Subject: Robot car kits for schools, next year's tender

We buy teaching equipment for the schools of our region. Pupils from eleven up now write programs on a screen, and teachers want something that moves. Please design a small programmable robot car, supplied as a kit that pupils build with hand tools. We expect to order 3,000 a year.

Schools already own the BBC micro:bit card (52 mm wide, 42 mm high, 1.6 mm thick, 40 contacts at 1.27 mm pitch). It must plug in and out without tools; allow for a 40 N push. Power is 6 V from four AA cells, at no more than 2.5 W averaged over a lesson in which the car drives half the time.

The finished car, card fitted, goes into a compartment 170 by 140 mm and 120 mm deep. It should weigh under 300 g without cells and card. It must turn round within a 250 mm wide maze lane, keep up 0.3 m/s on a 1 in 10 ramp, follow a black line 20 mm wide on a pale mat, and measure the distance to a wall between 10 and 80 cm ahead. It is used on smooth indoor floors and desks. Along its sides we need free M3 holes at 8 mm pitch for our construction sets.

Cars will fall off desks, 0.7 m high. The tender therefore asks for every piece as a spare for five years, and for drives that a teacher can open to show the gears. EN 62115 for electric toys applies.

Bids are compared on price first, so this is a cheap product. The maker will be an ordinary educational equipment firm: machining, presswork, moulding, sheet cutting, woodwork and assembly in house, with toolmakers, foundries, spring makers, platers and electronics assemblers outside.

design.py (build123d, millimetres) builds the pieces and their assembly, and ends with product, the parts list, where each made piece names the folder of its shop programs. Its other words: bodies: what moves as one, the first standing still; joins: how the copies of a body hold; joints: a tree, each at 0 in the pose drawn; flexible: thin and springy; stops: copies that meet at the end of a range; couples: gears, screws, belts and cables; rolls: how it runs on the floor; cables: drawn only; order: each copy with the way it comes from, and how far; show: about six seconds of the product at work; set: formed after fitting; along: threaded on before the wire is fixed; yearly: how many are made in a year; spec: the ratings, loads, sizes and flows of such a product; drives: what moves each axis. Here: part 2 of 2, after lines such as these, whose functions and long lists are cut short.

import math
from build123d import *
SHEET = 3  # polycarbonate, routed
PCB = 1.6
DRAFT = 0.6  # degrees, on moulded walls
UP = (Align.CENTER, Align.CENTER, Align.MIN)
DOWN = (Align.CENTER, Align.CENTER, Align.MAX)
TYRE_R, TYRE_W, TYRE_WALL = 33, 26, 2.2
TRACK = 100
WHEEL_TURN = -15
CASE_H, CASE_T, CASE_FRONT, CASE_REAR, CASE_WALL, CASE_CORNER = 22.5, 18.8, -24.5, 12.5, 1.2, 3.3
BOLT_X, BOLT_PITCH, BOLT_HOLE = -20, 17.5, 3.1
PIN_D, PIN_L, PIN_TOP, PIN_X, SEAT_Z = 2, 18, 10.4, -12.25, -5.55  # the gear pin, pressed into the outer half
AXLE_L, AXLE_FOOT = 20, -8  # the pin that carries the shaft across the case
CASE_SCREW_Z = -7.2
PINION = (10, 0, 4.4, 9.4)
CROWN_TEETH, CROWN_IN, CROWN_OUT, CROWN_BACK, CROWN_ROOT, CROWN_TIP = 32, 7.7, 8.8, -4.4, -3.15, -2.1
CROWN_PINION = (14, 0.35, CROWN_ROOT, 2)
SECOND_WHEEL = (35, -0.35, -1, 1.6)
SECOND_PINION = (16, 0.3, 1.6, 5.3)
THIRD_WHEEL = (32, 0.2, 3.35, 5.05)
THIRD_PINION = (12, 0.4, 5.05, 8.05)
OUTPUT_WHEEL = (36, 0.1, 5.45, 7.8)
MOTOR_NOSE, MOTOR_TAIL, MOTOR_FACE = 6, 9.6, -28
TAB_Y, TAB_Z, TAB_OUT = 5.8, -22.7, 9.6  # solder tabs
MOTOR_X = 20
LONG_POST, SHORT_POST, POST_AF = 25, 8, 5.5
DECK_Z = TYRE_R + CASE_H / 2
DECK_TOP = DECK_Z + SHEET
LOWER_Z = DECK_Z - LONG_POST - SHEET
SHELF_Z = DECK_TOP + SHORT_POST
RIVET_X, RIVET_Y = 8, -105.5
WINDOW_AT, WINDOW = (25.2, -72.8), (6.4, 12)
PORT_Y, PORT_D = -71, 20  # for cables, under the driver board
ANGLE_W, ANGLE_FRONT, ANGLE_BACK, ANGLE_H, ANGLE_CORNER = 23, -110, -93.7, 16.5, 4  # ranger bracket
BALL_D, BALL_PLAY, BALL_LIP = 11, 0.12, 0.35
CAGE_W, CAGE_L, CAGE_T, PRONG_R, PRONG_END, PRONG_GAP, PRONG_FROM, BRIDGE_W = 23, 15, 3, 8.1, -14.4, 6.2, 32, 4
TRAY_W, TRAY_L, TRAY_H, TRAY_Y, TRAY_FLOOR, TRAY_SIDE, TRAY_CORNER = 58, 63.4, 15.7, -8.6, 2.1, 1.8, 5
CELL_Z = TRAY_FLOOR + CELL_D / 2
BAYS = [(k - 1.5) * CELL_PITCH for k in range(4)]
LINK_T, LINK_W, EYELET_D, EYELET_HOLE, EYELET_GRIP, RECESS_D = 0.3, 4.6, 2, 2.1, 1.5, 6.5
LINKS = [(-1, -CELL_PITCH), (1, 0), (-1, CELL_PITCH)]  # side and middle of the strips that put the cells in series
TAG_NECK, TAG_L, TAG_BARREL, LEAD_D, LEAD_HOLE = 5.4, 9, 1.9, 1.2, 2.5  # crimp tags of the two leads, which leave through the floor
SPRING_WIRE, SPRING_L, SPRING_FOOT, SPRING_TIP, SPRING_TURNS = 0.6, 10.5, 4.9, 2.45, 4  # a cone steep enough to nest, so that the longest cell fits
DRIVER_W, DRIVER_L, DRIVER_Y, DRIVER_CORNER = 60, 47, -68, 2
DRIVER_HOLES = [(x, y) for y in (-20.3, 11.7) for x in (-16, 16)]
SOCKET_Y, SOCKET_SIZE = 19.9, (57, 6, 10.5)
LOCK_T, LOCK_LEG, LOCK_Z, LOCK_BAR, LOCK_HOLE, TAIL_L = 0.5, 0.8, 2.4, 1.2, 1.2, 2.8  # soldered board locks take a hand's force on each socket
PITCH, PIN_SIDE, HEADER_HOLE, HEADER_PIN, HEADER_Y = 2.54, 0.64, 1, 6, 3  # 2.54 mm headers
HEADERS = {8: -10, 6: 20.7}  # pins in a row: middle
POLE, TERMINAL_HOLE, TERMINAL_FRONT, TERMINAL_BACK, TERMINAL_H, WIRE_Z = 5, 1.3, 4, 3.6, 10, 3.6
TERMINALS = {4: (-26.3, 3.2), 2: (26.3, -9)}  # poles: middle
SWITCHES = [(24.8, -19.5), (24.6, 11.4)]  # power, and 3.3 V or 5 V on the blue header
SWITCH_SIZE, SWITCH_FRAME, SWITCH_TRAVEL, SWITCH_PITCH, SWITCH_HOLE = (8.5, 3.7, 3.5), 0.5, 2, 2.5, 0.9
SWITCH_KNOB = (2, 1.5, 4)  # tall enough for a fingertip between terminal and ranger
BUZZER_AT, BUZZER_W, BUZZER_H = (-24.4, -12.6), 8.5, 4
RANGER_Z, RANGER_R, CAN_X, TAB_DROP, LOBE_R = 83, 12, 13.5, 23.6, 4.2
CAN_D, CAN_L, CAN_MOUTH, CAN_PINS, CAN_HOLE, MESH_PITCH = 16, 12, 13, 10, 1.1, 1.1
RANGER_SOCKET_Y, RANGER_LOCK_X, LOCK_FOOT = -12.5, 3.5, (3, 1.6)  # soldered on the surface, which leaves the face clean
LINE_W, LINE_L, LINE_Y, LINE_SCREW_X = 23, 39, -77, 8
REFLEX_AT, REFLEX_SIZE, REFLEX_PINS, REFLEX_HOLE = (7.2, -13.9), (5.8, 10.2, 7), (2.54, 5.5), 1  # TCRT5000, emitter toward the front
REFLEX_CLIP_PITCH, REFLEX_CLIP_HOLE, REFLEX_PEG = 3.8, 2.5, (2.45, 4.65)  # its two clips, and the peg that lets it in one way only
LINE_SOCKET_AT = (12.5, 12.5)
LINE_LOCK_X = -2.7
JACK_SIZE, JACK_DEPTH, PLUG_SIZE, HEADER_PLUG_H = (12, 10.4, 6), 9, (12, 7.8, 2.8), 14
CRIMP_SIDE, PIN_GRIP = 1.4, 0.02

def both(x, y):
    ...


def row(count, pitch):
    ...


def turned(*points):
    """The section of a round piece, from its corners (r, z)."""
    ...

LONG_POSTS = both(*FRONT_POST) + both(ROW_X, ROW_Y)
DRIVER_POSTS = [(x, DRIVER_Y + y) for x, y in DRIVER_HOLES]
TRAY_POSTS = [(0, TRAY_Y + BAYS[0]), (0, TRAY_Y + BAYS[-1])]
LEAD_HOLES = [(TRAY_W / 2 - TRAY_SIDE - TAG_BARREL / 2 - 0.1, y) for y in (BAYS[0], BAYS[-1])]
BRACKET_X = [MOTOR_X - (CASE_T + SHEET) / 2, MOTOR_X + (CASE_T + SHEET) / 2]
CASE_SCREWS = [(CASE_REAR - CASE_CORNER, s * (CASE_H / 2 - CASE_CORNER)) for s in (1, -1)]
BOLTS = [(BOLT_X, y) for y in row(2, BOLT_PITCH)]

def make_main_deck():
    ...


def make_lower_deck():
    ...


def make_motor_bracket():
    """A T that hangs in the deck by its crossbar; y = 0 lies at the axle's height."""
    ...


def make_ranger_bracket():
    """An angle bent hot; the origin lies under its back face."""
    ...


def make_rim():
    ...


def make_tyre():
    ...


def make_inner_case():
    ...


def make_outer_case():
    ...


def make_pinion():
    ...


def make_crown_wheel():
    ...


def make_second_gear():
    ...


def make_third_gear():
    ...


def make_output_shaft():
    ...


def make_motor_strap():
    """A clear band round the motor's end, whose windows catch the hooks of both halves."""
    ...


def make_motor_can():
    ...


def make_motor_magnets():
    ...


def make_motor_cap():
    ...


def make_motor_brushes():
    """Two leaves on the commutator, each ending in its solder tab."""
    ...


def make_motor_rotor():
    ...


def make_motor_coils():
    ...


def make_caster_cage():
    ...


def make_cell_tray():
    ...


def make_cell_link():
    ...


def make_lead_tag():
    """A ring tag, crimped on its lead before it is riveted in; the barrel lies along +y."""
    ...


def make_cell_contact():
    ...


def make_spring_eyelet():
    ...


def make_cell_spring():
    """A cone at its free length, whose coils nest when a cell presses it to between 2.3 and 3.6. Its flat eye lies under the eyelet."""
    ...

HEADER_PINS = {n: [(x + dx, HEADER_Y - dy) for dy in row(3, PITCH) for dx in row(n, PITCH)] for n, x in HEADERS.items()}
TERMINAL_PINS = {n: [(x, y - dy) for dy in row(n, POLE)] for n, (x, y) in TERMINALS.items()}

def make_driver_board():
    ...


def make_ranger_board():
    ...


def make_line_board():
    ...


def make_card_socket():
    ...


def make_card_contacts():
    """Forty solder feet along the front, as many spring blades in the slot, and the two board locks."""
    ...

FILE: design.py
def terminal(poles):
    """Screw terminal, 5 mm pitch; the wires enter from -y."""
    with BuildPart() as housing:
        with BuildSketch(Plane.YZ):
            Polygon((-TERMINAL_FRONT, 0), (TERMINAL_BACK, 0), (TERMINAL_BACK, 7), (TERMINAL_BACK - 1.3, TERMINAL_H), (1.6 - TERMINAL_FRONT, TERMINAL_H), (-TERMINAL_FRONT, 6.8), align=None)
        extrude(amount=poles * POLE / 2, both=True)
        with GridLocations(POLE, 0, poles, 1):
            with Locations((0, -TERMINAL_FRONT, 1)):
                Box(3.8, TERMINAL_FRONT + 2.2, 5.2, align=(Align.CENTER, Align.MIN, Align.MIN), mode=Mode.SUBTRACT)
            with Locations((0, 0, 6)):
                Cylinder(1.85, TERMINAL_H, align=UP, mode=Mode.SUBTRACT)
            Cylinder(0.5, 4, mode=Mode.SUBTRACT)
            with Locations((0, TERMINAL_BACK - 0.7, 7.2)):  # probe holes in the sloping back
                Cylinder(0.45, TERMINAL_H, align=UP, mode=Mode.SUBTRACT)
        with Locations((0, -0.6, TERMINAL_H)):  # a slot between the poles of each pair
            with GridLocations(2 * POLE, 0, poles // 2, 1):
                Box(0.5, 3.2, 2.5, align=DOWN, mode=Mode.SUBTRACT)
    return housing.part


def terminal_clamps(poles):
    with BuildPart() as clamps:
        with GridLocations(POLE, 0, poles, 1):
            with Locations((0, 0.3 - TERMINAL_FRONT, 1)):
                Box(3.8, TERMINAL_FRONT + 1.9, 5.2, align=(Align.CENTER, Align.MIN, Align.MIN))
            with Locations((0, -2, WIRE_Z)):
                Cylinder(1.3, 7, rotation=(90, 0, 0), mode=Mode.SUBTRACT)
            with Locations((0, 0, WIRE_Z + 0.7)):  # the screw, run down on the wire
                Cylinder(1.1, 3, align=UP)
            with Locations((0, 0, 7)):
                Cylinder(1.75, 1.8, align=UP)
            with Locations((0, 0, 8.8)):
                Box(4, 0.6, 1.4, mode=Mode.SUBTRACT)
            with Locations((0, 0, 1)):
                Cylinder(0.5, 4.8, align=DOWN)
    return clamps.part


def header_bar(count):
    with BuildPart() as bar:
        with BuildSketch():
            with GridLocations(PITCH, 0, count, 1):
                Polygon(*[(sx * x, sy * y) for sx, sy, order in ((1, 1, 1), (-1, 1, -1), (-1, -1, 1), (1, -1, -1)) for x, y in ((PITCH / 2, PITCH / 2 - 0.4), (PITCH / 2 - 0.4, PITCH / 2))[::order]], align=None)
                Rectangle(PIN_SIDE - PIN_GRIP, PIN_SIDE - PIN_GRIP, mode=Mode.SUBTRACT)
        extrude(amount=PITCH)
    return bar.part


def header_pins(count):
    with BuildPart() as pins:
        with Locations((0, 0, -3)):
            with GridLocations(PITCH, PITCH, count, 3):
                Box(PIN_SIDE, PIN_SIDE, 3 + PITCH + HEADER_PIN, align=UP)
    return pins.part


def make_switch_base():
    length, width, height = SWITCH_SIZE
    with BuildPart() as base:
        Box(length - 2 * SWITCH_FRAME, width, height - SWITCH_FRAME, align=UP)
        with Locations((0, 0, 1.4)):
            Box(4.4 + SWITCH_TRAVEL + 0.2, 2.6, height, align=UP, mode=Mode.SUBTRACT)
    return base.part


def make_switch_body():
    """The steel frame over the base, and the three pins."""
    length, width, height = SWITCH_SIZE
    with BuildPart() as body:
        Box(*SWITCH_SIZE, align=UP)
        fillet(body.edges().filter_by(Axis.Y).group_by(Axis.Z)[-1], SWITCH_FRAME)
        Box(length - 2 * SWITCH_FRAME, width, height - SWITCH_FRAME, align=UP, mode=Mode.SUBTRACT)
        Box(SWITCH_KNOB[0] + SWITCH_TRAVEL, SWITCH_KNOB[1] + 0.2, height, align=UP, mode=Mode.SUBTRACT)
        with GridLocations(SWITCH_PITCH, 0, 3, 1):
            Box(0.6, 0.4, 3.2, align=DOWN)
    return body.part


def make_switch_knob():
    with BuildPart() as knob:
        with Locations((0, 0, 1.45)):
            Box(4.4, 2.5, 1.5, align=UP)
        with Locations((0, 0, SWITCH_SIZE[2] + SWITCH_KNOB[2])):
            Box(*SWITCH_KNOB[:2], SWITCH_KNOB[2] + 1, align=DOWN)
    return knob.part


def make_buzzer():
    with BuildPart() as buzzer:
        Box(BUZZER_W, BUZZER_W, BUZZER_H, align=UP)
        chamfer(buzzer.edges().filter_by(Axis.Z), 1.2)
        with Locations((BUZZER_W / 2, 0, BUZZER_H - 1.3)):  # sound port
            Box(3, 3, 1.2, mode=Mode.SUBTRACT)
    return buzzer.part


def make_transducer_can():
    r, mouth = CAN_D / 2, CAN_MOUTH / 2
    with BuildPart() as can:
        revolve(turned((r - 0.5, 0), (r, 0), (r, CAN_L), (mouth, CAN_L), (mouth, CAN_L - 0.5), (r - 0.5, CAN_L - 0.5)), Axis.Z)
        fillet(can.edges().filter_by(GeomType.CIRCLE).group_by(Axis.Z)[-1].sort_by(SortBy.RADIUS)[-1], 0.4)
    return can.part


def make_transducer_mesh():
    lines = row(13, MESH_PITCH)
    with BuildPart() as mesh:
        with BuildSketch(Plane.XY.offset(CAN_L - 0.5)):
            Circle(CAN_D / 2 - 0.5)
            with Locations(*[(x, y) for x in lines for y in lines if math.hypot(x, y) < CAN_MOUTH / 2 + 0.2]):
                Rectangle(MESH_PITCH - 0.3, MESH_PITCH - 0.3, mode=Mode.SUBTRACT)
        extrude(amount=-0.2)
    return mesh.part


def make_transducer_element():
    """The base with its two pins, the ceramic disc and the cone on it."""
    with BuildPart() as element:
        revolve(turned((0, 0), (CAN_D / 2 - 0.5, 0), (CAN_D / 2 - 0.5, 2), (2.5, 2), (2.5, 4), (4.5, 4), (4.5, 4.6), (0.8, 4.6), (0.8, 5.2), (3.8, 7), (3.6, 7.2), (0, 5.3)), Axis.Z)
        with GridLocations(0, CAN_PINS, 1, 2):
            Cylinder(0.45, 2.8, align=DOWN)
    return element.part


def make_reflex_sensor():
    """The emitter lies toward +y, at the bevelled end."""
    with BuildPart() as sensor:
        Box(*REFLEX_SIZE[:2], REFLEX_SIZE[2] - 1.5, align=UP)
        chamfer(sensor.edges().filter_by(Axis.Z).group_by(Axis.Y)[-1], 1.6)
        with Locations((0, 0, REFLEX_SIZE[2] - 1.5)):
            Box(REFLEX_SIZE[0], 0.8, 1.5, align=UP)  # blind between emitter and receiver
            with GridLocations(0, REFLEX_PINS[1] - 1, 1, 2):
                Sphere(1.45)
        with GridLocations(*REFLEX_PINS, 2, 2):
            Box(0.5, 0.5, 3.5, align=DOWN)
        with GridLocations(REFLEX_CLIP_PITCH, 0, 2, 1):  # the clips, without their barbs
            Box(1.2, 1.8, PCB + 1, align=DOWN)
        with Locations((REFLEX_PEG[0], -REFLEX_PEG[1], 0)):
            Cylinder(0.4, 1, align=DOWN)
    return sensor.part


def socket_locks(x, tail):
    """A T-shaped board lock in each side of a sensor socket; its leg ends at tail below the board's face."""
    with BuildPart() as locks:
        with BuildSketch(*[Plane.XZ.offset(y) for y in row(2, JACK_SIZE[1] - LOCK_T)]):
            with Locations((x, LOCK_Z)):
                Rectangle(LOCK_FOOT[0], LOCK_BAR, align=(Align.CENTER, Align.MIN))
                Rectangle(LOCK_LEG, LOCK_Z + tail, align=(Align.CENTER, Align.MAX))
        extrude(amount=LOCK_T / 2, both=True)
    return locks.part.solids()


def sensor_socket(lock_x):
    """A shrouded, keyed three-pin socket that lies on the board, with its mouth toward +x."""
    mouth, axis, locks = JACK_SIZE[0] / 2, JACK_SIZE[2] / 2, socket_locks(lock_x, 0)
    with BuildPart() as socket:
        Box(*JACK_SIZE, align=UP)
        with Locations((mouth - JACK_DEPTH / 2, 0, axis)):
            Box(JACK_DEPTH, PLUG_SIZE[1] + 0.2, PLUG_SIZE[2] + 0.2, mode=Mode.SUBTRACT)
        with Locations((mouth - 2.5, 0, JACK_SIZE[2])):  # keyway
            Box(5, 2.4, 4, mode=Mode.SUBTRACT)
        with Locations((-1.5, 0, JACK_SIZE[2])):  # window over the middle pin
            Box(2.4, 2.4, 4, mode=Mode.SUBTRACT)
        with Locations(*[(0, y, axis) for y in row(3, PITCH)]):
            Box(JACK_SIZE[0], PIN_SIDE - PIN_GRIP, PIN_SIDE - PIN_GRIP, mode=Mode.SUBTRACT)
        add(locks, mode=Mode.SUBTRACT)
    return socket.part


def socket_pins(*tail):
    """Three pins, cranked down behind the socket; tail gives the corners of their ends, from the socket's back."""
    tip, axis, half = JACK_SIZE[0] - JACK_DEPTH + HEADER_PIN, JACK_SIZE[2] / 2, PIN_SIDE / 2
    with BuildPart() as pins:
        with BuildSketch(*[Plane.XZ.offset(y) for y in row(3, PITCH)]):
            with Locations((-JACK_SIZE[0] / 2, 0)):
                Polygon((0, axis - half), (tip, axis - half), (tip, axis + half), (-PIN_SIDE, axis + half), *tail, align=None)
        extrude(amount=half, both=True)
    return pins.part.solids()


def make_sensor_socket_pins():
    """Pins and locks pass through the line board."""
    metal = socket_pins((-PIN_SIDE, -TAIL_L), (0, -TAIL_L)) + socket_locks(LINE_LOCK_X, TAIL_L)
    with BuildPart() as pins:
        add(metal)
    return pins.part


def make_ranger_socket_pins():
    """The pins end in solder feet behind the socket, the locks in wide feet beside its mouth."""
    metal = socket_pins((-PIN_SIDE, 0.5), (-2, 0.5), (-2, 0), (0, 0)) + socket_locks(RANGER_LOCK_X, 0)
    with BuildPart() as pins:
        add(metal)
        with Locations(*[(RANGER_LOCK_X, y, 0) for y in row(2, JACK_SIZE[1] + LOCK_FOOT[1])]):
            Box(*LOCK_FOOT, LOCK_T, align=UP)
    return pins.part


def make_sensor_plug():
    """Drawn from its tip, along +x."""
    with BuildPart() as plug:
        Box(*PLUG_SIZE, align=(Align.MIN, Align.CENTER, Align.CENTER))
        chamfer(plug.faces().sort_by(Axis.X)[0].edges(), 0.3)
        with Locations((JACK_DEPTH - 0.9, 0, PLUG_SIZE[2] / 2)):  # key
            Box(7.8, 2.2, 1.2, align=UP)
        with GridLocations(0, PITCH, 1, 3):
            Box(2 * PLUG_SIZE[0], CRIMP_SIDE - PIN_GRIP, CRIMP_SIDE - PIN_GRIP, mode=Mode.SUBTRACT)
    return plug.part


def make_header_plug():
    with BuildPart() as plug:
        Box(PITCH - 0.04, 3 * PITCH, HEADER_PLUG_H, align=UP)
        with GridLocations(0, PITCH, 1, 3):
            Box(CRIMP_SIDE - PIN_GRIP, CRIMP_SIDE - PIN_GRIP, HEADER_PLUG_H, align=UP, mode=Mode.SUBTRACT)
    return plug.part


def crimp_contacts(length):
    """The three spring sleeves in a plug, each crimped to its wire."""
    with BuildPart() as contacts:
        with Locations(*[(0, y, 0.5) for y in row(3, PITCH)]):
            Box(CRIMP_SIDE, CRIMP_SIDE, length - 0.5, align=UP)
            Box(PIN_SIDE - PIN_GRIP, PIN_SIDE - PIN_GRIP, HEADER_PIN, align=UP, mode=Mode.SUBTRACT)
    return contacts.part


# Standard parts


def shank(d, length, start=0.0):
    return [(d / 2, start), (d / 2, 0.35 - length), (d / 2 - 0.35, -length), (0, -length)]


def button_screw(length):
    with BuildPart() as screw:
        with BuildSketch(Plane.XZ):
            with BuildLine():
                Polyline((2.85, 0.3), (2.85, 0), *shank(3, length), (0, 1.65), (1.3, 1.65))
                RadiusArc((1.3, 1.65), (2.85, 0.3), 3.2)
            make_face()
        revolve(axis=Axis.Z)
        with BuildSketch(Plane.XY.offset(1.65)):
            RegularPolygon(1, 6, major_radius=False)
        extrude(amount=-1.1, mode=Mode.SUBTRACT)
    return screw.part


def make_tray_screw():
    with BuildPart() as screw:
        revolve(turned((0, 0), (3.36, 0), *shank(3, 6, -1.86)), Axis.Z)
        with BuildSketch():
            RegularPolygon(1, 6, major_radius=False)
        extrude(amount=-1.1, mode=Mode.SUBTRACT)
    return screw.part


def make_case_screw():
    with BuildPart() as screw:
        revolve(turned((0, 1.8), (1.4, 1.8), (2.1, 1), (2.1, 0), (1.1, 0), (1.1, -11.2), (0.2, -13), (0, -13)), Axis.Z)
        with Locations((0, 0, 1.8)):
            Box(2.2, 0.5, 2, mode=Mode.SUBTRACT)
            Box(0.5, 2.2, 2, mode=Mode.SUBTRACT)
    return screw.part


def hexagon(length, edge):
    """A nut or standoff for M3, 5.5 across its flats."""
    with BuildPart() as part:
        with BuildSketch():
            RegularPolygon(POST_AF / 2, 6, major_radius=False)
        extrude(amount=length)
        revolve(turned((1.5, 0), (2.7, 0), (3.3, edge), (3.3, length - edge), (2.7, length), (1.5, length)), Axis.Z, mode=Mode.INTERSECT)
    return part.part


def make_motor_nut():
    body = hexagon(2.4, 0.35)
    with BuildPart() as nut:
        add(body)
        revolve(turned((1.5, 2.4), (2.6, 2.4), (2.6, 3.6), (2.2, 4), (1.5, 4)), Axis.Z)  # the collar holds the nylon ring
    return nut.part


def dowel_pin(length):
    with BuildPart() as pin:
        Cylinder(PIN_D / 2, length, align=UP)
        chamfer(pin.edges().filter_by(GeomType.CIRCLE), 0.2)
    return pin.part


def make_caster_ball():
    with BuildPart() as ball:
        Sphere(BALL_D / 2)
    return ball.part


def rivet_sleeve(grip):
    """The split sleeve of a push rivet, spread behind the work."""
    with BuildPart() as sleeve:
        revolve(turned((1.07, 0.6), (3.5, 0.6), (3.5, 0), (2, 0), (2, -grip), (2.35, -grip - 0.05), (2.3, -grip - 1.2), (1.8, -grip - 2.7), (1.07, -grip - 2.7)), Axis.Z)
        with Locations((0, 0, -grip / 3)):
            Box(6, 0.5, 10, align=DOWN, mode=Mode.SUBTRACT)
            Box(0.5, 6, 10, align=DOWN, mode=Mode.SUBTRACT)
    return sleeve.part


def rivet_pin(grip):
    with BuildPart() as pin:
        with BuildSketch(Plane.XZ):
            with BuildLine():
                Polyline((4, 1.2), (3.7, 0.6), *shank(2.2, grip + 2.5, 0.6), (0, 2.5))
                ThreePointArc((0, 2.5), (2.2, 2.13), (4, 1.2))
            make_face()
        revolve(axis=Axis.Z)
    return pin.part


# Places

SIDES = {"left": 1, "right": -1}
FLIP = Rot(180, 0, 0)
GEARBOXES = [Plane((s * MOTOR_X, 0, TYRE_R), x_dir=(0, 1, 0), z_dir=(s, 0, 0)).location for s in SIDES.values()]
MOTORS = [box * Pos(MOTOR_FACE, 0, 0) * Rot(0, 90, 0) for box in GEARBOXES]
WHEELS = [box * Pos(0, 0, TRACK / 2 - MOTOR_X) * Rot(0, 0, WHEEL_TURN) for box in GEARBOXES]
TRAY = Pos(0, TRAY_Y, SHELF_Z)
ON_DRIVER = Pos(0, DRIVER_Y, SHELF_Z + PCB)
RANGER = Plane((0, ANGLE_BACK, RANGER_Z), x_dir=(-1, 0, 0), z_dir=(0, 1, 0)).location
LINE = Pos(0, LINE_Y, LOWER_Z - PCB)
JACKS = [LINE * Pos(s * LINE_SOCKET_AT[0], LINE_SOCKET_AT[1], PCB) * Rot(0, 0, 90 - 90 * s) for s in SIDES.values()] + [RANGER * Pos(0, RANGER_SOCKET_Y, PCB) * Rot(0, 0, 90)]
PLUGS = [jack * Pos(JACK_SIZE[0] / 2 - JACK_DEPTH, 0, JACK_SIZE[2] / 2) for jack in JACKS]
PLUGGED = [HEADER_PINS[8][k][0] for k in (0, 1, 6)]  # the left and right line channels and the ranger, on pins 3, 4 and 10
HEADER_PLUGS = [ON_DRIVER * Pos(x, HEADER_Y, PITCH) for x in PLUGGED]
DECK_RIVETS = [Pos(x, y, DECK_TOP + SHEET) for x, y in both(RIVET_X, RIVET_Y)] + [Pos(x, y, LOWER_Z - CAGE_T) * FLIP for x, y in both(RIVET_X, RIVET_Y)]
RANGER_RIVETS = [RANGER * Pos(x, y, -SHEET) * FLIP for x, y in both(RIVET_X, -TAB_DROP)]
CANS = [RANGER * Pos(x, 0, 0) * FLIP for x in (CAN_X, -CAN_X)]


def in_wall(side, y, lift=0.0):
    """On the inner face of the tray's side wall, looking into the bay at y."""
    return TRAY * Plane((side * (TRAY_W / 2 - TRAY_SIDE - lift), y, CELL_Z), x_dir=(0, 1, 0), z_dir=(-side, 0, 0)).location


def in_bar(count, k):
    return ON_DRIVER * Pos(HEADERS[count], HEADER_Y - (k - 1) * PITCH, 0)


def terminal_place(poles):
    x, y = TERMINALS[poles]
    return ON_DRIVER * Pos(x, y, 0) * Rot(0, 0, math.copysign(90, x))


def copies(places, piece):
    return [place * piece for place in places]


if __name__ == "__main__":
    bar8, bar6 = header_bar(8), header_bar(6)
    plus_ends = [((-1) ** k, y) for k, y in enumerate(BAYS)]
    # Every standoff has a screw at each end
    deck_screws = [Pos(x, y, LOWER_Z) * FLIP for x, y in LONG_POSTS] + [Pos(x, y, DECK_TOP) for x, y in LONG_POSTS]
    # Two screws share each short post, so each takes 1 to 1.5 diameters of its thread
    post_screws = [Pos(x, y, DECK_Z) * FLIP for x, y in DRIVER_POSTS + TRAY_POSTS] + [ON_DRIVER * Pos(x, y, 0) for x, y in DRIVER_HOLES]
    assembly = Compound(children=[
        Location((0, 0, DECK_Z)) * make_main_deck(),  # Main deck-1
        Location((0, 0, LOWER_Z)) * make_lower_deck(),  # Lower deck-1
        *copies([Plane((s * x - SHEET / 2, BOLT_X, TYRE_R), x_dir=(0, 1, 0), z_dir=(1, 0, 0)).location for s in SIDES.values() for x in BRACKET_X], make_motor_bracket()),  # Motor bracket
        Location((0, ANGLE_BACK, DECK_TOP)) * make_ranger_bracket(),  # Ranger bracket-1
        *copies([Pos(x, y, LOWER_Z + SHEET) for x, y in LONG_POSTS], hexagon(LONG_POST, 0.1)),  # Long post
        *copies([Pos(x, y, DECK_TOP) for x, y in DRIVER_POSTS + TRAY_POSTS], hexagon(SHORT_POST, 0.1)),  # Short post
        *copies(deck_screws, button_screw(10)),  # Deck screw
        *copies(post_screws, button_screw(6)),  # Post screw
        *copies([box * Pos(x, y, CASE_T / 2 + SHEET) for box in GEARBOXES for x, y in BOLTS], button_screw(30)),  # Motor screw
        *copies([box * Pos(x, y, -CASE_T / 2 - SHEET) * FLIP * Rot(0, 0, 90) for box in GEARBOXES for x, y in BOLTS], make_motor_nut()),  # Motor nut
        *copies([box * FLIP for box in GEARBOXES], make_inner_case()),  # Inner case
        *copies(GEARBOXES, make_outer_case()),  # Outer case
        *copies([box * Pos(x, y, CASE_SCREW_Z) * FLIP for box in GEARBOXES for x, y in CASE_SCREWS], make_case_screw()),  # Case screw
        *copies([box * Pos(PIN_X, 0, PIN_TOP - PIN_L) for box in GEARBOXES], dowel_pin(PIN_L)),  # Gear pin
        *copies([box * Pos(0, 0, AXLE_FOOT) for box in GEARBOXES], dowel_pin(AXLE_L)),  # Axle pin
        *copies([box * Pos(PIN_X, 0, 0) for box in GEARBOXES], make_crown_wheel()),  # Crown wheel
        *copies(GEARBOXES, make_second_gear()),  # Second gear
        *copies([box * Pos(PIN_X, 0, 0) for box in GEARBOXES], make_third_gear()),  # Third gear
        *copies([box * Rot(0, 0, WHEEL_TURN) for box in GEARBOXES], make_output_shaft()),  # Output shaft
        *copies(MOTORS, make_pinion()),  # Pinion
        *copies(MOTORS, make_motor_can()),  # Motor can
        *copies(MOTORS, make_motor_magnets()),  # Motor magnets
        *copies(MOTORS, make_motor_cap()),  # Motor cap
        *copies(MOTORS, make_motor_brushes()),  # Motor brushes
        *copies(MOTORS, make_motor_rotor()),  # Motor rotor
        *copies(MOTORS, make_motor_coils()),  # Motor coils
        *copies(GEARBOXES, make_motor_strap()),  # Motor strap
        *copies(WHEELS, make_rim()),  # Rim
        *copies(WHEELS, make_tyre()),  # Tyre
        Location((0, RIVET_Y, LOWER_Z)) * make_caster_cage(),  # Caster cage-1
        Location((0, RIVET_Y, BALL_D / 2)) * make_caster_ball(),  # Caster ball-1
        *copies(DECK_RIVETS, rivet_sleeve(2 * SHEET)),  # Deck rivet sleeve
        *copies(DECK_RIVETS, rivet_pin(2 * SHEET)),  # Deck rivet pin
        *copies(RANGER_RIVETS, rivet_sleeve(SHEET + PCB)),  # Ranger rivet sleeve
        *copies(RANGER_RIVETS, rivet_pin(SHEET + PCB)),  # Ranger rivet pin
        TRAY * make_cell_tray(),  # Cell tray-1
        *copies([in_wall(side, y) for side, y in LINKS], make_cell_link()),  # Cell link
        *copies([in_wall(1, y) * Rot(DRAFT, 0, 0) for _, y in LEAD_HOLES], make_lead_tag()),  # Lead tag
        *copies([in_wall(side, y, LINK_T) for side, y in plus_ends], make_cell_contact()),  # Cell contact
        *copies([in_wall(-side, y, LINK_T) for side, y in plus_ends], make_cell_spring()),  # Cell spring
        *copies([in_wall(-side, y, LINK_T + SPRING_WIRE) for side, y in plus_ends], make_spring_eyelet()),  # Spring eyelet
        *copies([Pos(x, y, SHELF_Z + TRAY_FLOOR - 0.04) for x, y in TRAY_POSTS], make_tray_screw()),  # Tray screw
        Location((0, DRIVER_Y, SHELF_Z)) * make_driver_board(),  # Driver board-1
        ON_DRIVER * Pos(0, SOCKET_Y, 0) * make_card_socket(),  # Card socket-1
        ON_DRIVER * Pos(0, SOCKET_Y, 0) * make_card_contacts(),  # Card contacts-1
        terminal_place(4) * terminal(4),  # Motor terminal-1
        terminal_place(4) * terminal_clamps(4),  # Motor terminal clamps-1
        terminal_place(2) * terminal(2),  # Supply terminal-1
        terminal_place(2) * terminal_clamps(2),  # Supply terminal clamps-1
        in_bar(8, 0) * bar8,  # Sensor header signal bar-1
        in_bar(8, 1) * bar8,  # Sensor header supply bar-1
        in_bar(8, 2) * bar8,  # Sensor header ground bar-1
        in_bar(8, 1) * header_pins(8),  # Sensor header pins-1
        in_bar(6, 0) * bar6,  # Spare header signal bar-1
        in_bar(6, 1) * bar6,  # Spare header supply bar-1
        in_bar(6, 2) * bar6,  # Spare header ground bar-1
        in_bar(6, 1) * header_pins(6),  # Spare header pins-1
        *copies([ON_DRIVER * Pos(x, y, 0) for x, y in SWITCHES], make_switch_body()),  # Slide switch
        *copies([ON_DRIVER * Pos(x, y, 0) for x, y in SWITCHES], make_switch_base()),  # Switch base
        *copies([ON_DRIVER * Pos(x - SWITCH_TRAVEL / 2, y, 0) for x, y in SWITCHES], make_switch_knob()),  # Switch knob
        ON_DRIVER * Pos(*BUZZER_AT, 0) * make_buzzer(),  # Buzzer-1
        RANGER * make_ranger_board(),  # Ranger board-1
        *copies(CANS, make_transducer_can()),  # Transducer can
        *copies(CANS, make_transducer_mesh()),  # Transducer mesh
        *copies(CANS, make_transducer_element()),  # Transducer element
        LINE * make_line_board(),  # Line board-1
        *copies([LINE * Pos(x, y, 0) * FLIP for x, y in both(*REFLEX_AT)], make_reflex_sensor()),  # Reflex sensor
        *copies([LINE * Pos(x, 0, 0) * FLIP for x in (LINE_SCREW_X, -LINE_SCREW_X)], button_screw(8)),  # Line screw
        *copies([Pos(x, y, LOWER_Z + SHEET) for x, y in both(LINE_SCREW_X, LINE_Y)], hexagon(2.4, 0.35)),  # Line nut
        *copies(JACKS[:2], sensor_socket(LINE_LOCK_X)),  # Sensor socket
        *copies(JACKS[:2], make_sensor_socket_pins()),  # Sensor socket pins
        JACKS[2] * sensor_socket(RANGER_LOCK_X),  # Ranger socket-1
        JACKS[2] * make_ranger_socket_pins(),  # Ranger socket pins-1
        *copies(PLUGS, make_sensor_plug()),  # Sensor plug
        *copies([plug * Rot(0, 90, 0) for plug in PLUGS], crimp_contacts(PLUG_SIZE[0])),  # Sensor plug contacts
        *copies(HEADER_PLUGS, make_header_plug()),  # Header plug
        *copies(HEADER_PLUGS, crimp_contacts(HEADER_PLUG_H)),  # Header plug contacts
    ])


# The product


def named(piece, *numbers):
    return [f"{piece}-{n}" for n in numbers]


def made(name, material, finish, **more):
    return {name: {"folder": name.lower().replace(" ", "_"), "material": material, "finish": finish, **more}}


def unit(sold_as, *parts):
    """The pieces of one bought unit: (name, material, finish, grams), and further words if it has any."""
    return {p[0]: {"bought": sold_as, "material": p[1], "finish": p[2], "grams": p[3], **(p[4] if len(p) > 4 else {})} for p in parts}


def post(name, length):
    thread = {"male": False, "d": 3, "pitch": 0.5, "from": [0, 0, 0], "to": [0, 0, length]}
    return unit(f"hexagon standoff M3 x {length}, female-female, 5.5 across flats, nylon", (name, "PA6", "white plastic", round(0.022 * length, 2), {"threads": [thread]}))


def header(name, count, colour):
    bars = [(f"{name} {use} bar", "PBT", f"{shade} plastic", 0.02 * count) for use, shade in (("signal", colour), ("supply", "red"), ("ground", "black"))]
    return unit(f"pin header 3x{count}, 2.54 mm pitch, straight", *bars, (f"{name} pins", "brass", "tin", 0.12 * count))


def put(names, way=None, travel=30):
    return {"put": [names] if isinstance(names, str) else names, **({"from": list(way), "travel": travel} if way else {})}


def inner_and_housing(name, n):
    return [f"{name} {CONNECTORS[name]}-{n}", f"{name}-{n}"]


CONNECTORS = {"Sensor socket": "pins", "Ranger socket": "pins", "Sensor plug": "contacts", "Header plug": "contacts"}
SOCKETS = [inner_and_housing("Sensor socket", 1), inner_and_housing("Sensor socket", 2), inner_and_housing("Ranger socket", 1)]
ABOVE, BELOW, AHEAD, BEHIND = (0, 0, 1), (0, 0, -1), (0, -1, 0), (0, 1, 0)
MOTOR_PARTS = ["Motor can", "Motor magnets", "Motor cap", "Motor brushes", "Motor rotor", "Motor coils"]
HEADER_PARTS = ["signal bar", "supply bar", "ground bar", "pins"]
RATIOS = [OUTPUT_WHEEL[0] / THIRD_PINION[0], THIRD_WHEEL[0] / SECOND_PINION[0], SECOND_WHEEL[0] / CROWN_PINION[0], CROWN_TEETH / PINION[0]]
WHEEL_RPM, RATED_TORQUE, STALL_TORQUE = 200, 0.02, 0.08  # at 6 V, free; N m at the wheel
bodies, joints, couples, drives, joins, gearmotors, drive_steps, wheel_steps = {"chassis": []}, [], [], [], [], [], [], []

for n, (side, s) in enumerate(SIDES.items(), 1):
    out, inward, pair = (s, 0, 0), (-s, 0, 0), (2 * n - 1, 2 * n)
    train = [("wheel", [f"Output shaft-{n}", f"Axle pin-{n}", f"Rim-{n}", f"Tyre-{n}"], 0), ("third gear", [f"Third gear-{n}"], PIN_X), ("second gear", [f"Second gear-{n}"], 0), ("crown wheel", [f"Crown wheel-{n}"], PIN_X),
             ("rotor", [f"Pinion-{n}", f"Motor rotor-{n}", f"Motor coils-{n}"], MOTOR_FACE)]
    for name, parts, y in train:
        bodies[f"{side} {name}"] = parts
        joints.append({"name": f"{side} {name}", "type": "hinge", "on": "chassis", "moves": f"{side} {name}", "at": [s * MOTOR_X, y, TYRE_R], "axis": [0, 1, 0] if name == "rotor" else [1, 0, 0]})
    for slow, fast, ratio in zip(train, train[1:], RATIOS):
        couples.append({"follows": f"{side} {fast[0]}", "drive": f"{side} {slow[0]}", "ratio": -ratio * (s if fast[0] == "rotor" else 1), "between": [fast[1][0], slow[1][0]]})
    drives.append({"joint": f"{side} wheel", "by": [f"Motor can-{n}", f"Motor rotor-{n}"], "rated": RATED_TORQUE, "peak": STALL_TORQUE, "speed": 6 * WHEEL_RPM, "brake": False})
    joins += [[f"Pinion-{n}", f"Motor rotor-{n}", "press"],
              [f"Gear pin-{n}", f"Outer case-{n}", "press"], [f"Axle pin-{n}", f"Output shaft-{n}", "press"],  # light fits without torque: each pin is shut in between two blind ends
              [f"Tyre-{n}", f"Rim-{n}", "snap"],  # stretched over the flange, it grips the barrel with its beads
              [f"Rim-{n}", f"Output shaft-{n}", "press"],  # the flats drive, the crush ribs hold
              *[[f"Motor strap-{n}", f"{half} case-{n}", "snap"] for half in ("Inner", "Outer")]]
    # The outer half lies in a nest, which carries the motor's tail until the inner half is screwed down
    gearmotors += [
        {"group": f"{side} motor", "steps": [put([f"{part}-{n}" for part in MOTOR_PARTS]), put(f"Pinion-{n}", BEHIND, 10)]},
        {"group": f"{side} axle", "steps": [put(f"Output shaft-{n}"), put(f"Axle pin-{n}", inward, 10)]},
        {"group": f"{side} gearmotor", "steps": [
            put(f"Outer case-{n}"), put(f"Gear pin-{n}", inward), put(f"@{side} axle", inward), *[put(f"{part} gear-{n}", inward) for part in ("Third", "Second")], put(f"@{side} motor", inward),
            put(f"Crown wheel-{n}", inward), put(f"Inner case-{n}", inward), put(named("Case screw", *pair), inward, 16), put(f"Motor strap-{n}", AHEAD)]}]
    # The upper nut first; an open spanner holds each nut from below while its screw is turned from outside
    drive_steps += [put(named("Motor bracket", *pair), ABOVE, 40), put(f"@{side} gearmotor", BELOW), *[step for k in pair[::-s] for step in (put(f"Motor nut-{k}", BELOW), put(f"Motor screw-{k}", out, 35))]]
    wheel_steps += [{"group": f"{side} rim and tyre", "steps": [put(f"Rim-{n}"), put(f"Tyre-{n}", out)]}, put(f"@{side} rim and tyre", out, 15)]

bodies |= {"caster ball": ["Caster ball-1"], "power switch": ["Switch knob-1"], "voltage switch": ["Switch knob-2"]}
joints.append({"name": "caster", "type": "ball", "on": "chassis", "moves": "caster ball", "at": [0, RIVET_Y, BALL_D / 2], "axis": [0, 0, 1], "slack": True})
stops = []
for n, (name, (x, y)) in enumerate(zip(("power switch", "voltage switch"), SWITCHES), 1):
    pair = [f"Switch knob-{n}", f"Slide switch-{n}"]
    joints.append({"name": name, "type": "slide", "on": "chassis", "moves": name, "at": [x, DRIVER_Y + y, SHELF_Z + PCB + 2], "axis": [1, 0, 0], "range": [0, SWITCH_TRAVEL], "holds_by": pair})
    stops += [{"joint": name, "at": end, "between": pair} for end in (0, SWITCH_TRAVEL)]

joins += [[part, "Driver board-1", "solder"] for part in ("Card contacts-1", "Motor terminal clamps-1", "Supply terminal clamps-1", "Sensor header pins-1", "Spare header pins-1", "Slide switch-1", "Slide switch-2", "Buzzer-1")]
joins += [[part, "Ranger board-1", "solder"] for part in (*named("Transducer element", 1, 2), "Ranger socket pins-1")]
joins += [[part, "Line board-1", "solder"] for part in (*named("Reflex sensor", 1, 2), *named("Sensor socket pins", 1, 2))]
for n, socket in enumerate(SOCKETS, 1):
    joins += [[*pair, "press"] for pair in (socket, inner_and_housing("Sensor plug", n), inner_and_housing("Header plug", n))]
    joins += [[f"Sensor plug contacts-{n}", socket[0], "press"], [f"Header plug contacts-{n}", "Sensor header pins-1", "press"]]  # spring contacts that pull off by hand
joins += [[sleeve, plate, "snap"] for plate, sleeves in (("Main deck-1", named("Deck rivet sleeve", 1, 2)), ("Lower deck-1", named("Deck rivet sleeve", 3, 4)), ("Ranger board-1", named("Ranger rivet sleeve", 1, 2))) for sleeve in sleeves]
joins += [[f"{rivet} rivet pin-{n}", f"{rivet} rivet sleeve-{n}", "press"] for rivet, count in (("Deck", 4), ("Ranger", 2)) for n in range(1, count + 1)]
joins += [[f"{name} header {bar}-1", f"{name} header pins-1", "press"] for name in ("Sensor", "Spare") for bar in HEADER_PARTS[:3]]
joins += [[f"{rivet}-{n}", "Cell tray-1", "stake"] for rivet in ("Cell contact", "Spring eyelet") for n in (1, 2, 3, 4)]
joins += [[f"Spring eyelet-{n}", f"Cell spring-{n}", "stake"] for n in (1, 2, 3, 4)] + [["Caster ball-1", "Caster cage-1", "snap"]]


def bay_steps():
    """Each contact and spring goes down into its bay, then sideways onto the wall, and is riveted."""
    steps = [put(named("Cell link", 1, 2, 3), ABOVE, 15), put(named("Lead tag", 1, 2), ABOVE, 20)]
    for k in range(len(BAYS)):
        s = (-1) ** k
        steps += [{"put": [f"{piece}-{k + 1}"], "path": [[way * far, 0, 0], [0, -math.copysign(1.5, BAYS[k]), 0], [0, 0, 20]]} for piece, way, far in (("Cell contact", -s, 5), ("Cell spring", s, 2), ("Spring eyelet", s, 18))]
    return steps

order = [
    *gearmotors,
    {"group": "line sensor", "steps": [put("Line board-1"), put(named("Reflex sensor", 1, 2), BELOW, 10), *[put(socket, ABOVE, 10) for socket in SOCKETS[:2]]]},
    {"group": "lower deck", "steps": [
        put("Lower deck-1"), put("@line sensor", BELOW, 20), put(named("Line screw", 1, 2), BELOW, 15), put(named("Line nut", 1, 2), ABOVE, 10),
        put("Caster cage-1", BELOW, 20), put(named("Deck rivet sleeve", 3, 4), BELOW), put(named("Deck rivet pin", 3, 4), BELOW), put("Caster ball-1", BELOW, 15),
        put(named("Long post", 1, 2, 3, 4), ABOVE, 10), put(named("Deck screw", 1, 2, 3, 4), BELOW, 20)]},
    {"group": "driver", "steps": [
        put("Driver board-1"), put(["Card socket-1", "Card contacts-1"], ABOVE, 15), put("Buzzer-1", ABOVE, 15),
        *[put([f"{name} terminal-1", f"{name} terminal clamps-1"], ABOVE, 15) for name in ("Motor", "Supply")],
        *[put([f"{name} header {part}-1" for part in HEADER_PARTS], ABOVE, 15) for name in ("Sensor", "Spare")],
        *[put([f"Slide switch-{n}", f"Switch base-{n}", f"Switch knob-{n}"], ABOVE, 15) for n in (1, 2)]]},
    {"group": "ranger", "steps": [put("Ranger board-1"), put(SOCKETS[2], BEHIND, 10), *[put([f"Transducer {part}-{n}" for part in ("can", "mesh", "element")], AHEAD, 10) for n in (1, 2)]]},
    {"group": "cell holder", "steps": [put("Cell tray-1"), *bay_steps()]},
    put("Main deck-1"), put(named("Short post", 1, 2, 3, 4, 5, 6), ABOVE, 10), put(named("Post screw", 1, 2, 3, 4, 5, 6), BELOW, 10),
    *drive_steps,
    put("@lower deck", BELOW), put(named("Deck screw", 5, 6, 7, 8), ABOVE, 15),
    put("@driver", ABOVE, 20), put(named("Post screw", 7, 8, 9, 10), ABOVE, 20),
    put("@cell holder", ABOVE, 20), put(named("Tray screw", 1, 2), ABOVE, 25),
    put("Ranger bracket-1", ABOVE, 20), put(named("Deck rivet sleeve", 1, 2), ABOVE), put(named("Deck rivet pin", 1, 2), ABOVE),
    put("@ranger", ABOVE, 25), put(named("Ranger rivet sleeve", 1, 2), AHEAD, 20), put(named("Ranger rivet pin", 1, 2), AHEAD, 20),
    *[put(inner_and_housing("Sensor plug", n), way, travel) for n, way, travel in ((1, (1, 0, 0), 12), (2, (-1, 0, 0), 12), (3, ABOVE, 25))],
    *[put(inner_and_housing("Header plug", n), ABOVE, 15) for n in (1, 2, 3)],
    *wheel_steps,
]


def lead(colour, *corners, d=LEAD_D, bend=4):
    """A wire along straight runs from corner to corner, rounded at each."""
    points = [Vector(p) for p in corners]
    runs = [(b - a).normalized() for a, b in zip(points, points[1:])]
    way = [(points[0], runs[0])]
    for corner, before, after in zip(points[1:], runs, runs[1:]):
        back = bend * math.tan(math.radians(before.get_angle(after)) / 2)
        way += [(corner - before * back, before), (corner + after * back, after)]
    way.append((points[-1], runs[-1]))
    return {"d": d, "finish": f"{colour} plastic", "through": [["chassis", [round(v, 2) for v in p], [round(v, 3) for v in t]] for p, t in way]}


def wiring():
    """The loose leads of the kit."""
    top, under, wires = SHELF_Z + PCB, DECK_TOP + 2.5, []
    clamp_z, plug_top = top + WIRE_Z, top + PITCH + HEADER_PLUG_H
    # From the holder's two tags down through its floor, and under the left edges of holder and board to the supply terminal
    minus, plus = [(x + 1, DRIVER_Y + y) for x, y in TERMINAL_PINS[2]]
    for colour, (tag, bay), (x, y), aside, z in zip(("red", "black"), LEAD_HOLES, (plus, minus), (1, -2), (under - 0.6, under + 1)):
        start, lane = TRAY_Y + bay, tag + aside
        wires.append(lead(colour, (tag, start, SHELF_Z + TRAY_FLOOR), (tag, start, z), (lane, start - 12, z), (lane, y + 11, z), (x + 8.5, y, z), (x + 8.5, y, clamp_z), (x, y, clamp_z)))
    # Motor tabs to the motor terminal, up through the round port and round the board's right edge
    for k, (x, y) in enumerate(TERMINAL_PINS[4]):
        s, z = (1, -1)[k // 2], TYRE_R + (TAB_Y, -TAB_Y)[k % 2]
        tab, rise, y = (s * (MOTOR_X - TAB_OUT + 0.8), MOTOR_FACE + TAB_Z - 0.5, z), (2.5 * s, PORT_Y + 6.5 - 1.5 * k), DRIVER_Y + y
        wires.append(lead(("red", "black")[k % 2], tab, (s * 8, tab[1] - 6, z), (*rise, z), (*rise, under), (x - 9.5, y, under), (x - 9.5, y, clamp_z), (x - 1, y, clamp_z)))
    # Three wires from each sensor's plug to its plug on the yellow header
    for k, colour in enumerate(("yellow", "red", "black")):
        pins = [(x, DRIVER_Y + HEADER_Y + (1 - k) * PITCH) for x in PLUGGED]
        left, right, ranger = [(plug * Pos(PLUG_SIZE[0], (1 - k) * PITCH, 0)).position for plug in PLUGS]
        over, edge, y, x = plug_top + 5, -DRIVER_W / 2 - 3.5, WINDOW_AT[1] - 1 - 1.6 * k, -WINDOW_AT[0] + 1.4 * (1 - k)
        arch = ranger.Z + 7.5 - 1.5 * k
        wires += [lead(colour, left, (left.X + 4.5, left.Y, left.Z), (left.X + 4.5, left.Y, left.Z + 9), (0, y, left.Z + 9), (0, y, under), (edge, y - 6, under), (edge, y - 6, over), (*pins[0], over), (*pins[0], plug_top)),
                  lead(colour, right, (x - 2, right.Y, right.Z), (x - 2, right.Y, right.Z + 8), (x, y, DECK_Z - 5), (x, y, under + 1.8), (edge - 1.5, y, under + 1.8), (edge - 1.5, y, over + 2), (*pins[1], over + 2), (*pins[1], plug_top)),
                  lead(colour, ranger, (ranger.X, ranger.Y, arch), (*pins[2], arch), (*pins[2], plug_top))]
    return wires


product = {
    "name": "Two-wheel polycarbonate smart car robot kit",
    "yearly": 3000,
    "pieces": {
        **made("Main deck", "PC", "clear"), **made("Lower deck", "PC", "clear"), **made("Motor bracket", "PC", "clear"), **made("Ranger bracket", "PC", "clear"),
        **made("Rim", "ABS", "#d9b01c plastic"), **made("Tyre", "TPE", "black rubber"),
        **made("Inner case", "ABS", "#e3cf2b plastic"), **made("Outer case", "ABS", "#e3cf2b plastic"), **made("Motor strap", "PC", "clear", flexible=True),
        **made("Pinion", "acetal (POM)", "white plastic"), **made("Crown wheel", "acetal (POM)", "white plastic"), **made("Second gear", "acetal (POM)", "white plastic"),
        **made("Third gear", "acetal (POM)", "white plastic"), **made("Output shaft", "acetal (POM)", "white plastic"),
        **made("Caster cage", "acetal (POM)", "white plastic"), **made("Cell tray", "PP", "black plastic"), **made("Cell link", "brass C260", "nickel"),
        **made("Driver board", "FR4", "white plastic"), **made("Ranger board", "FR4", "white plastic"), **made("Line board", "FR4", "white plastic"),
        **post("Long post", LONG_POST), **post("Short post", SHORT_POST),
        **{name: {"bought": size, "finish": "zinc steel"} for name, size in (("Post screw", "ISO7380 M3x6"), ("Line screw", "ISO7380 M3x8"), ("Deck screw", "ISO7380 M3x10"), ("Motor screw", "ISO7380 M3x30"), ("Tray screw", "ISO10642 M3x6"))},
        "Motor nut": {"bought": "ISO10511 M3"}, "Line nut": {"bought": "ISO4032 M3"}, "Case screw": {"bought": "TAPPING 2.2x13"},
        "Gear pin": {"bought": "ISO2338 2x18"}, "Caster ball": {"bought": "BALL 11"},
        **unit("hardened dowel pin 2 m6 x 20, steel, ISO 8734", ("Axle pin", "hardened steel, 60 HRC", "ground steel", 0.49)),
        **unit("small brushed DC motor 130, 3-6 V, 9600 rpm, 1 A stall, with suppression ring and knurled shaft", ("Motor can", "zinc steel", "zinc steel", 5.5), ("Motor magnets", "ferrite", "dark grey plastic", 4), ("Motor cap", "PA6", "light grey plastic", 0.9),
               ("Motor brushes", "phosphor bronze", "brass", 0.15), ("Motor rotor", "steel", "steel", 4.5), ("Motor coils", "copper", "copper", 2)),
        **unit("nylon push rivet 4 mm, grip 6", ("Deck rivet sleeve", "PA6", "white plastic", 0.1, {"flexible": True}), ("Deck rivet pin", "PA6", "white plastic", 0.12)),
        **unit("nylon push rivet 4 mm, grip 4.6", ("Ranger rivet sleeve", "PA6", "white plastic", 0.09, {"flexible": True}), ("Ranger rivet pin", "PA6", "white plastic", 0.11)),
        **unit("hollow contact rivet 6 x 2, brass, plus contact for the AA cells of a 6 V battery holder", ("Cell contact", "brass C260", "brass", 0.2, {"set": True})),
        **unit("crimp ring terminal M2, uninsulated, 0.34 mm2, 4 A, tinned brass", ("Lead tag", "brass C260", "tin", 0.12)),
        **unit("tubular rivet 2 x 3, nickel-plated brass", ("Spring eyelet", "brass C260", "nickel", 0.1, {"set": True})),
        **unit("conical contact spring for an AA cell, 0.6 wire, nickel plated", ("Cell spring", "spring steel", "nickel", 0.3, {"flexible": True})),
        **unit("card edge socket for micro:bit, 40 ways, 1.27 mm pitch, upright, with through-hole board locks", ("Card socket", "PA6-GF30", "#2c3138 plastic", 3.8), ("Card contacts", "phosphor bronze", "tin", 0.45)),
        **unit("terminal block, 4 poles, pcb 5.00 mm, 300 V, 10 A", ("Motor terminal", "PA6", "#1673b4 plastic", 1), ("Motor terminal clamps", "brass", "tin", 2.4)),
        **unit("terminal block, 2 poles, pcb 5.00 mm, 300 V, 10 A", ("Supply terminal", "PA6", "#1673b4 plastic", 0.5), ("Supply terminal clamps", "brass", "tin", 1.2)),
        **header("Sensor header", 8, "yellow"), **header("Spare header", 6, "blue"),
        **unit("slide switch SPDT, 8.5 x 3.7, 2 mm travel, lever 4, with detent", ("Slide switch", "steel", "nickel", 0.2), ("Switch base", "PA6", "black plastic", 0.06), ("Switch knob", "acetal (POM)", "black plastic", 0.04)),
        **unit("magnetic buzzer 8.5 x 8.5 x 4, passive, 3.3 V, 16 ohm", ("Buzzer", "PPS", "black plastic", 0.5)),
        **unit("ultrasonic transducer 16 mm, 40 kHz", ("Transducer can", "aluminium", "aluminium", 0.85), ("Transducer mesh", "stainless steel 304", "steel", 0.15), ("Transducer element", "piezo ceramic", "black plastic", 0.9)),
        **unit("infrared reflex sensor TCRT5000", ("Reflex sensor", "PC", "black plastic", 0.35)),
        **unit("shrouded keyed socket, 3 pins, 2.54 mm pitch, right angle, through-hole with two board locks, 3 A", ("Sensor socket", "PA6", "black plastic", 0.55), ("Sensor socket pins", "brass", "tin", 0.2)),
        **unit("shrouded keyed socket, 3 pins, 2.54 mm pitch, right angle, surface-mount with two solder tabs, 3 A", ("Ranger socket", "PA6", "black plastic", 0.55), ("Ranger socket pins", "brass", "tin", 0.2)),
        **unit("keyed crimp plug, 3 ways, 2.54 mm pitch, 3 A", ("Sensor plug", "PA6", "black plastic", 0.25), ("Sensor plug contacts", "phosphor bronze", "tin", 0.2)),
        **unit("jumper crimp plug, 3 ways, 2.54 mm pitch, 3 A", ("Header plug", "PA6", "black plastic", 0.2), ("Header plug contacts", "phosphor bronze", "tin", 0.2)),
    },
    "bodies": bodies,
    "joins": joins,
    "joints": joints,
    "stops": stops,
    "couples": couples,
    "drives": drives,
    "rolls": {"along": [0, -1, 0], "wheels": [["left wheel", "Tyre-1"], ["right wheel", "Tyre-2"]]},
    # Cells and controller card are the user's; the kit has neither.
    # 6 V: four AA cells, 2.2 A at most -> crimp tags, red and black leads -> supply terminal -> resettable fuse, 1.5 A -> transistor worked by the power switch, which cuts every drive -> transistor against reversed cells -> motor rail.
    # Motor rail: TB6612, 1.2 A a channel -> a resettable fuse for each motor, which trips at a stall of 0.7 A -> motor terminal -> two leads to each motor (0.16 A free, 1 A stalled). No brakes, no encoders.
    # Braking current returns to the cells; a suppressor diode holds the rail under 9.2 V without them.
    # 5.6 V, 0.55 A: MT3608 step-up converter -> the two regulators. With the kit's own 0.12 A it stands until the motor rail falls to 2 V.
    # 5 V, 0.25 A: MCP1703 -> voltage switch -> blue header and its level shifters.
    # 3.3 V, 0.3 A: AMS1117 -> buzzer (pin 0), yellow header -> three wires each to the line channels (pins 3 and 4) and the ranger (pin 10), whose controller is programmed at the board's test.
    # Card: from the 3.3 V through a Schottky diode, so that a card on USB feeds nothing back while the switch is off.
    "cables": wiring(),
    "order": order,
    "show": [{"move": {"power switch": SWITCH_TRAVEL}, "seconds": 0.5}, *[{"move": {"roll": to}, "seconds": seconds} for to, seconds in ((300, 1.8), (170, 1), (260, 0.9), (0, 1.8))]],
    "spec": {"size": [146, 124, None], "grams": 247, "volts": 6, "watts": 2.5, "use": "classroom toy, indoors"},
}
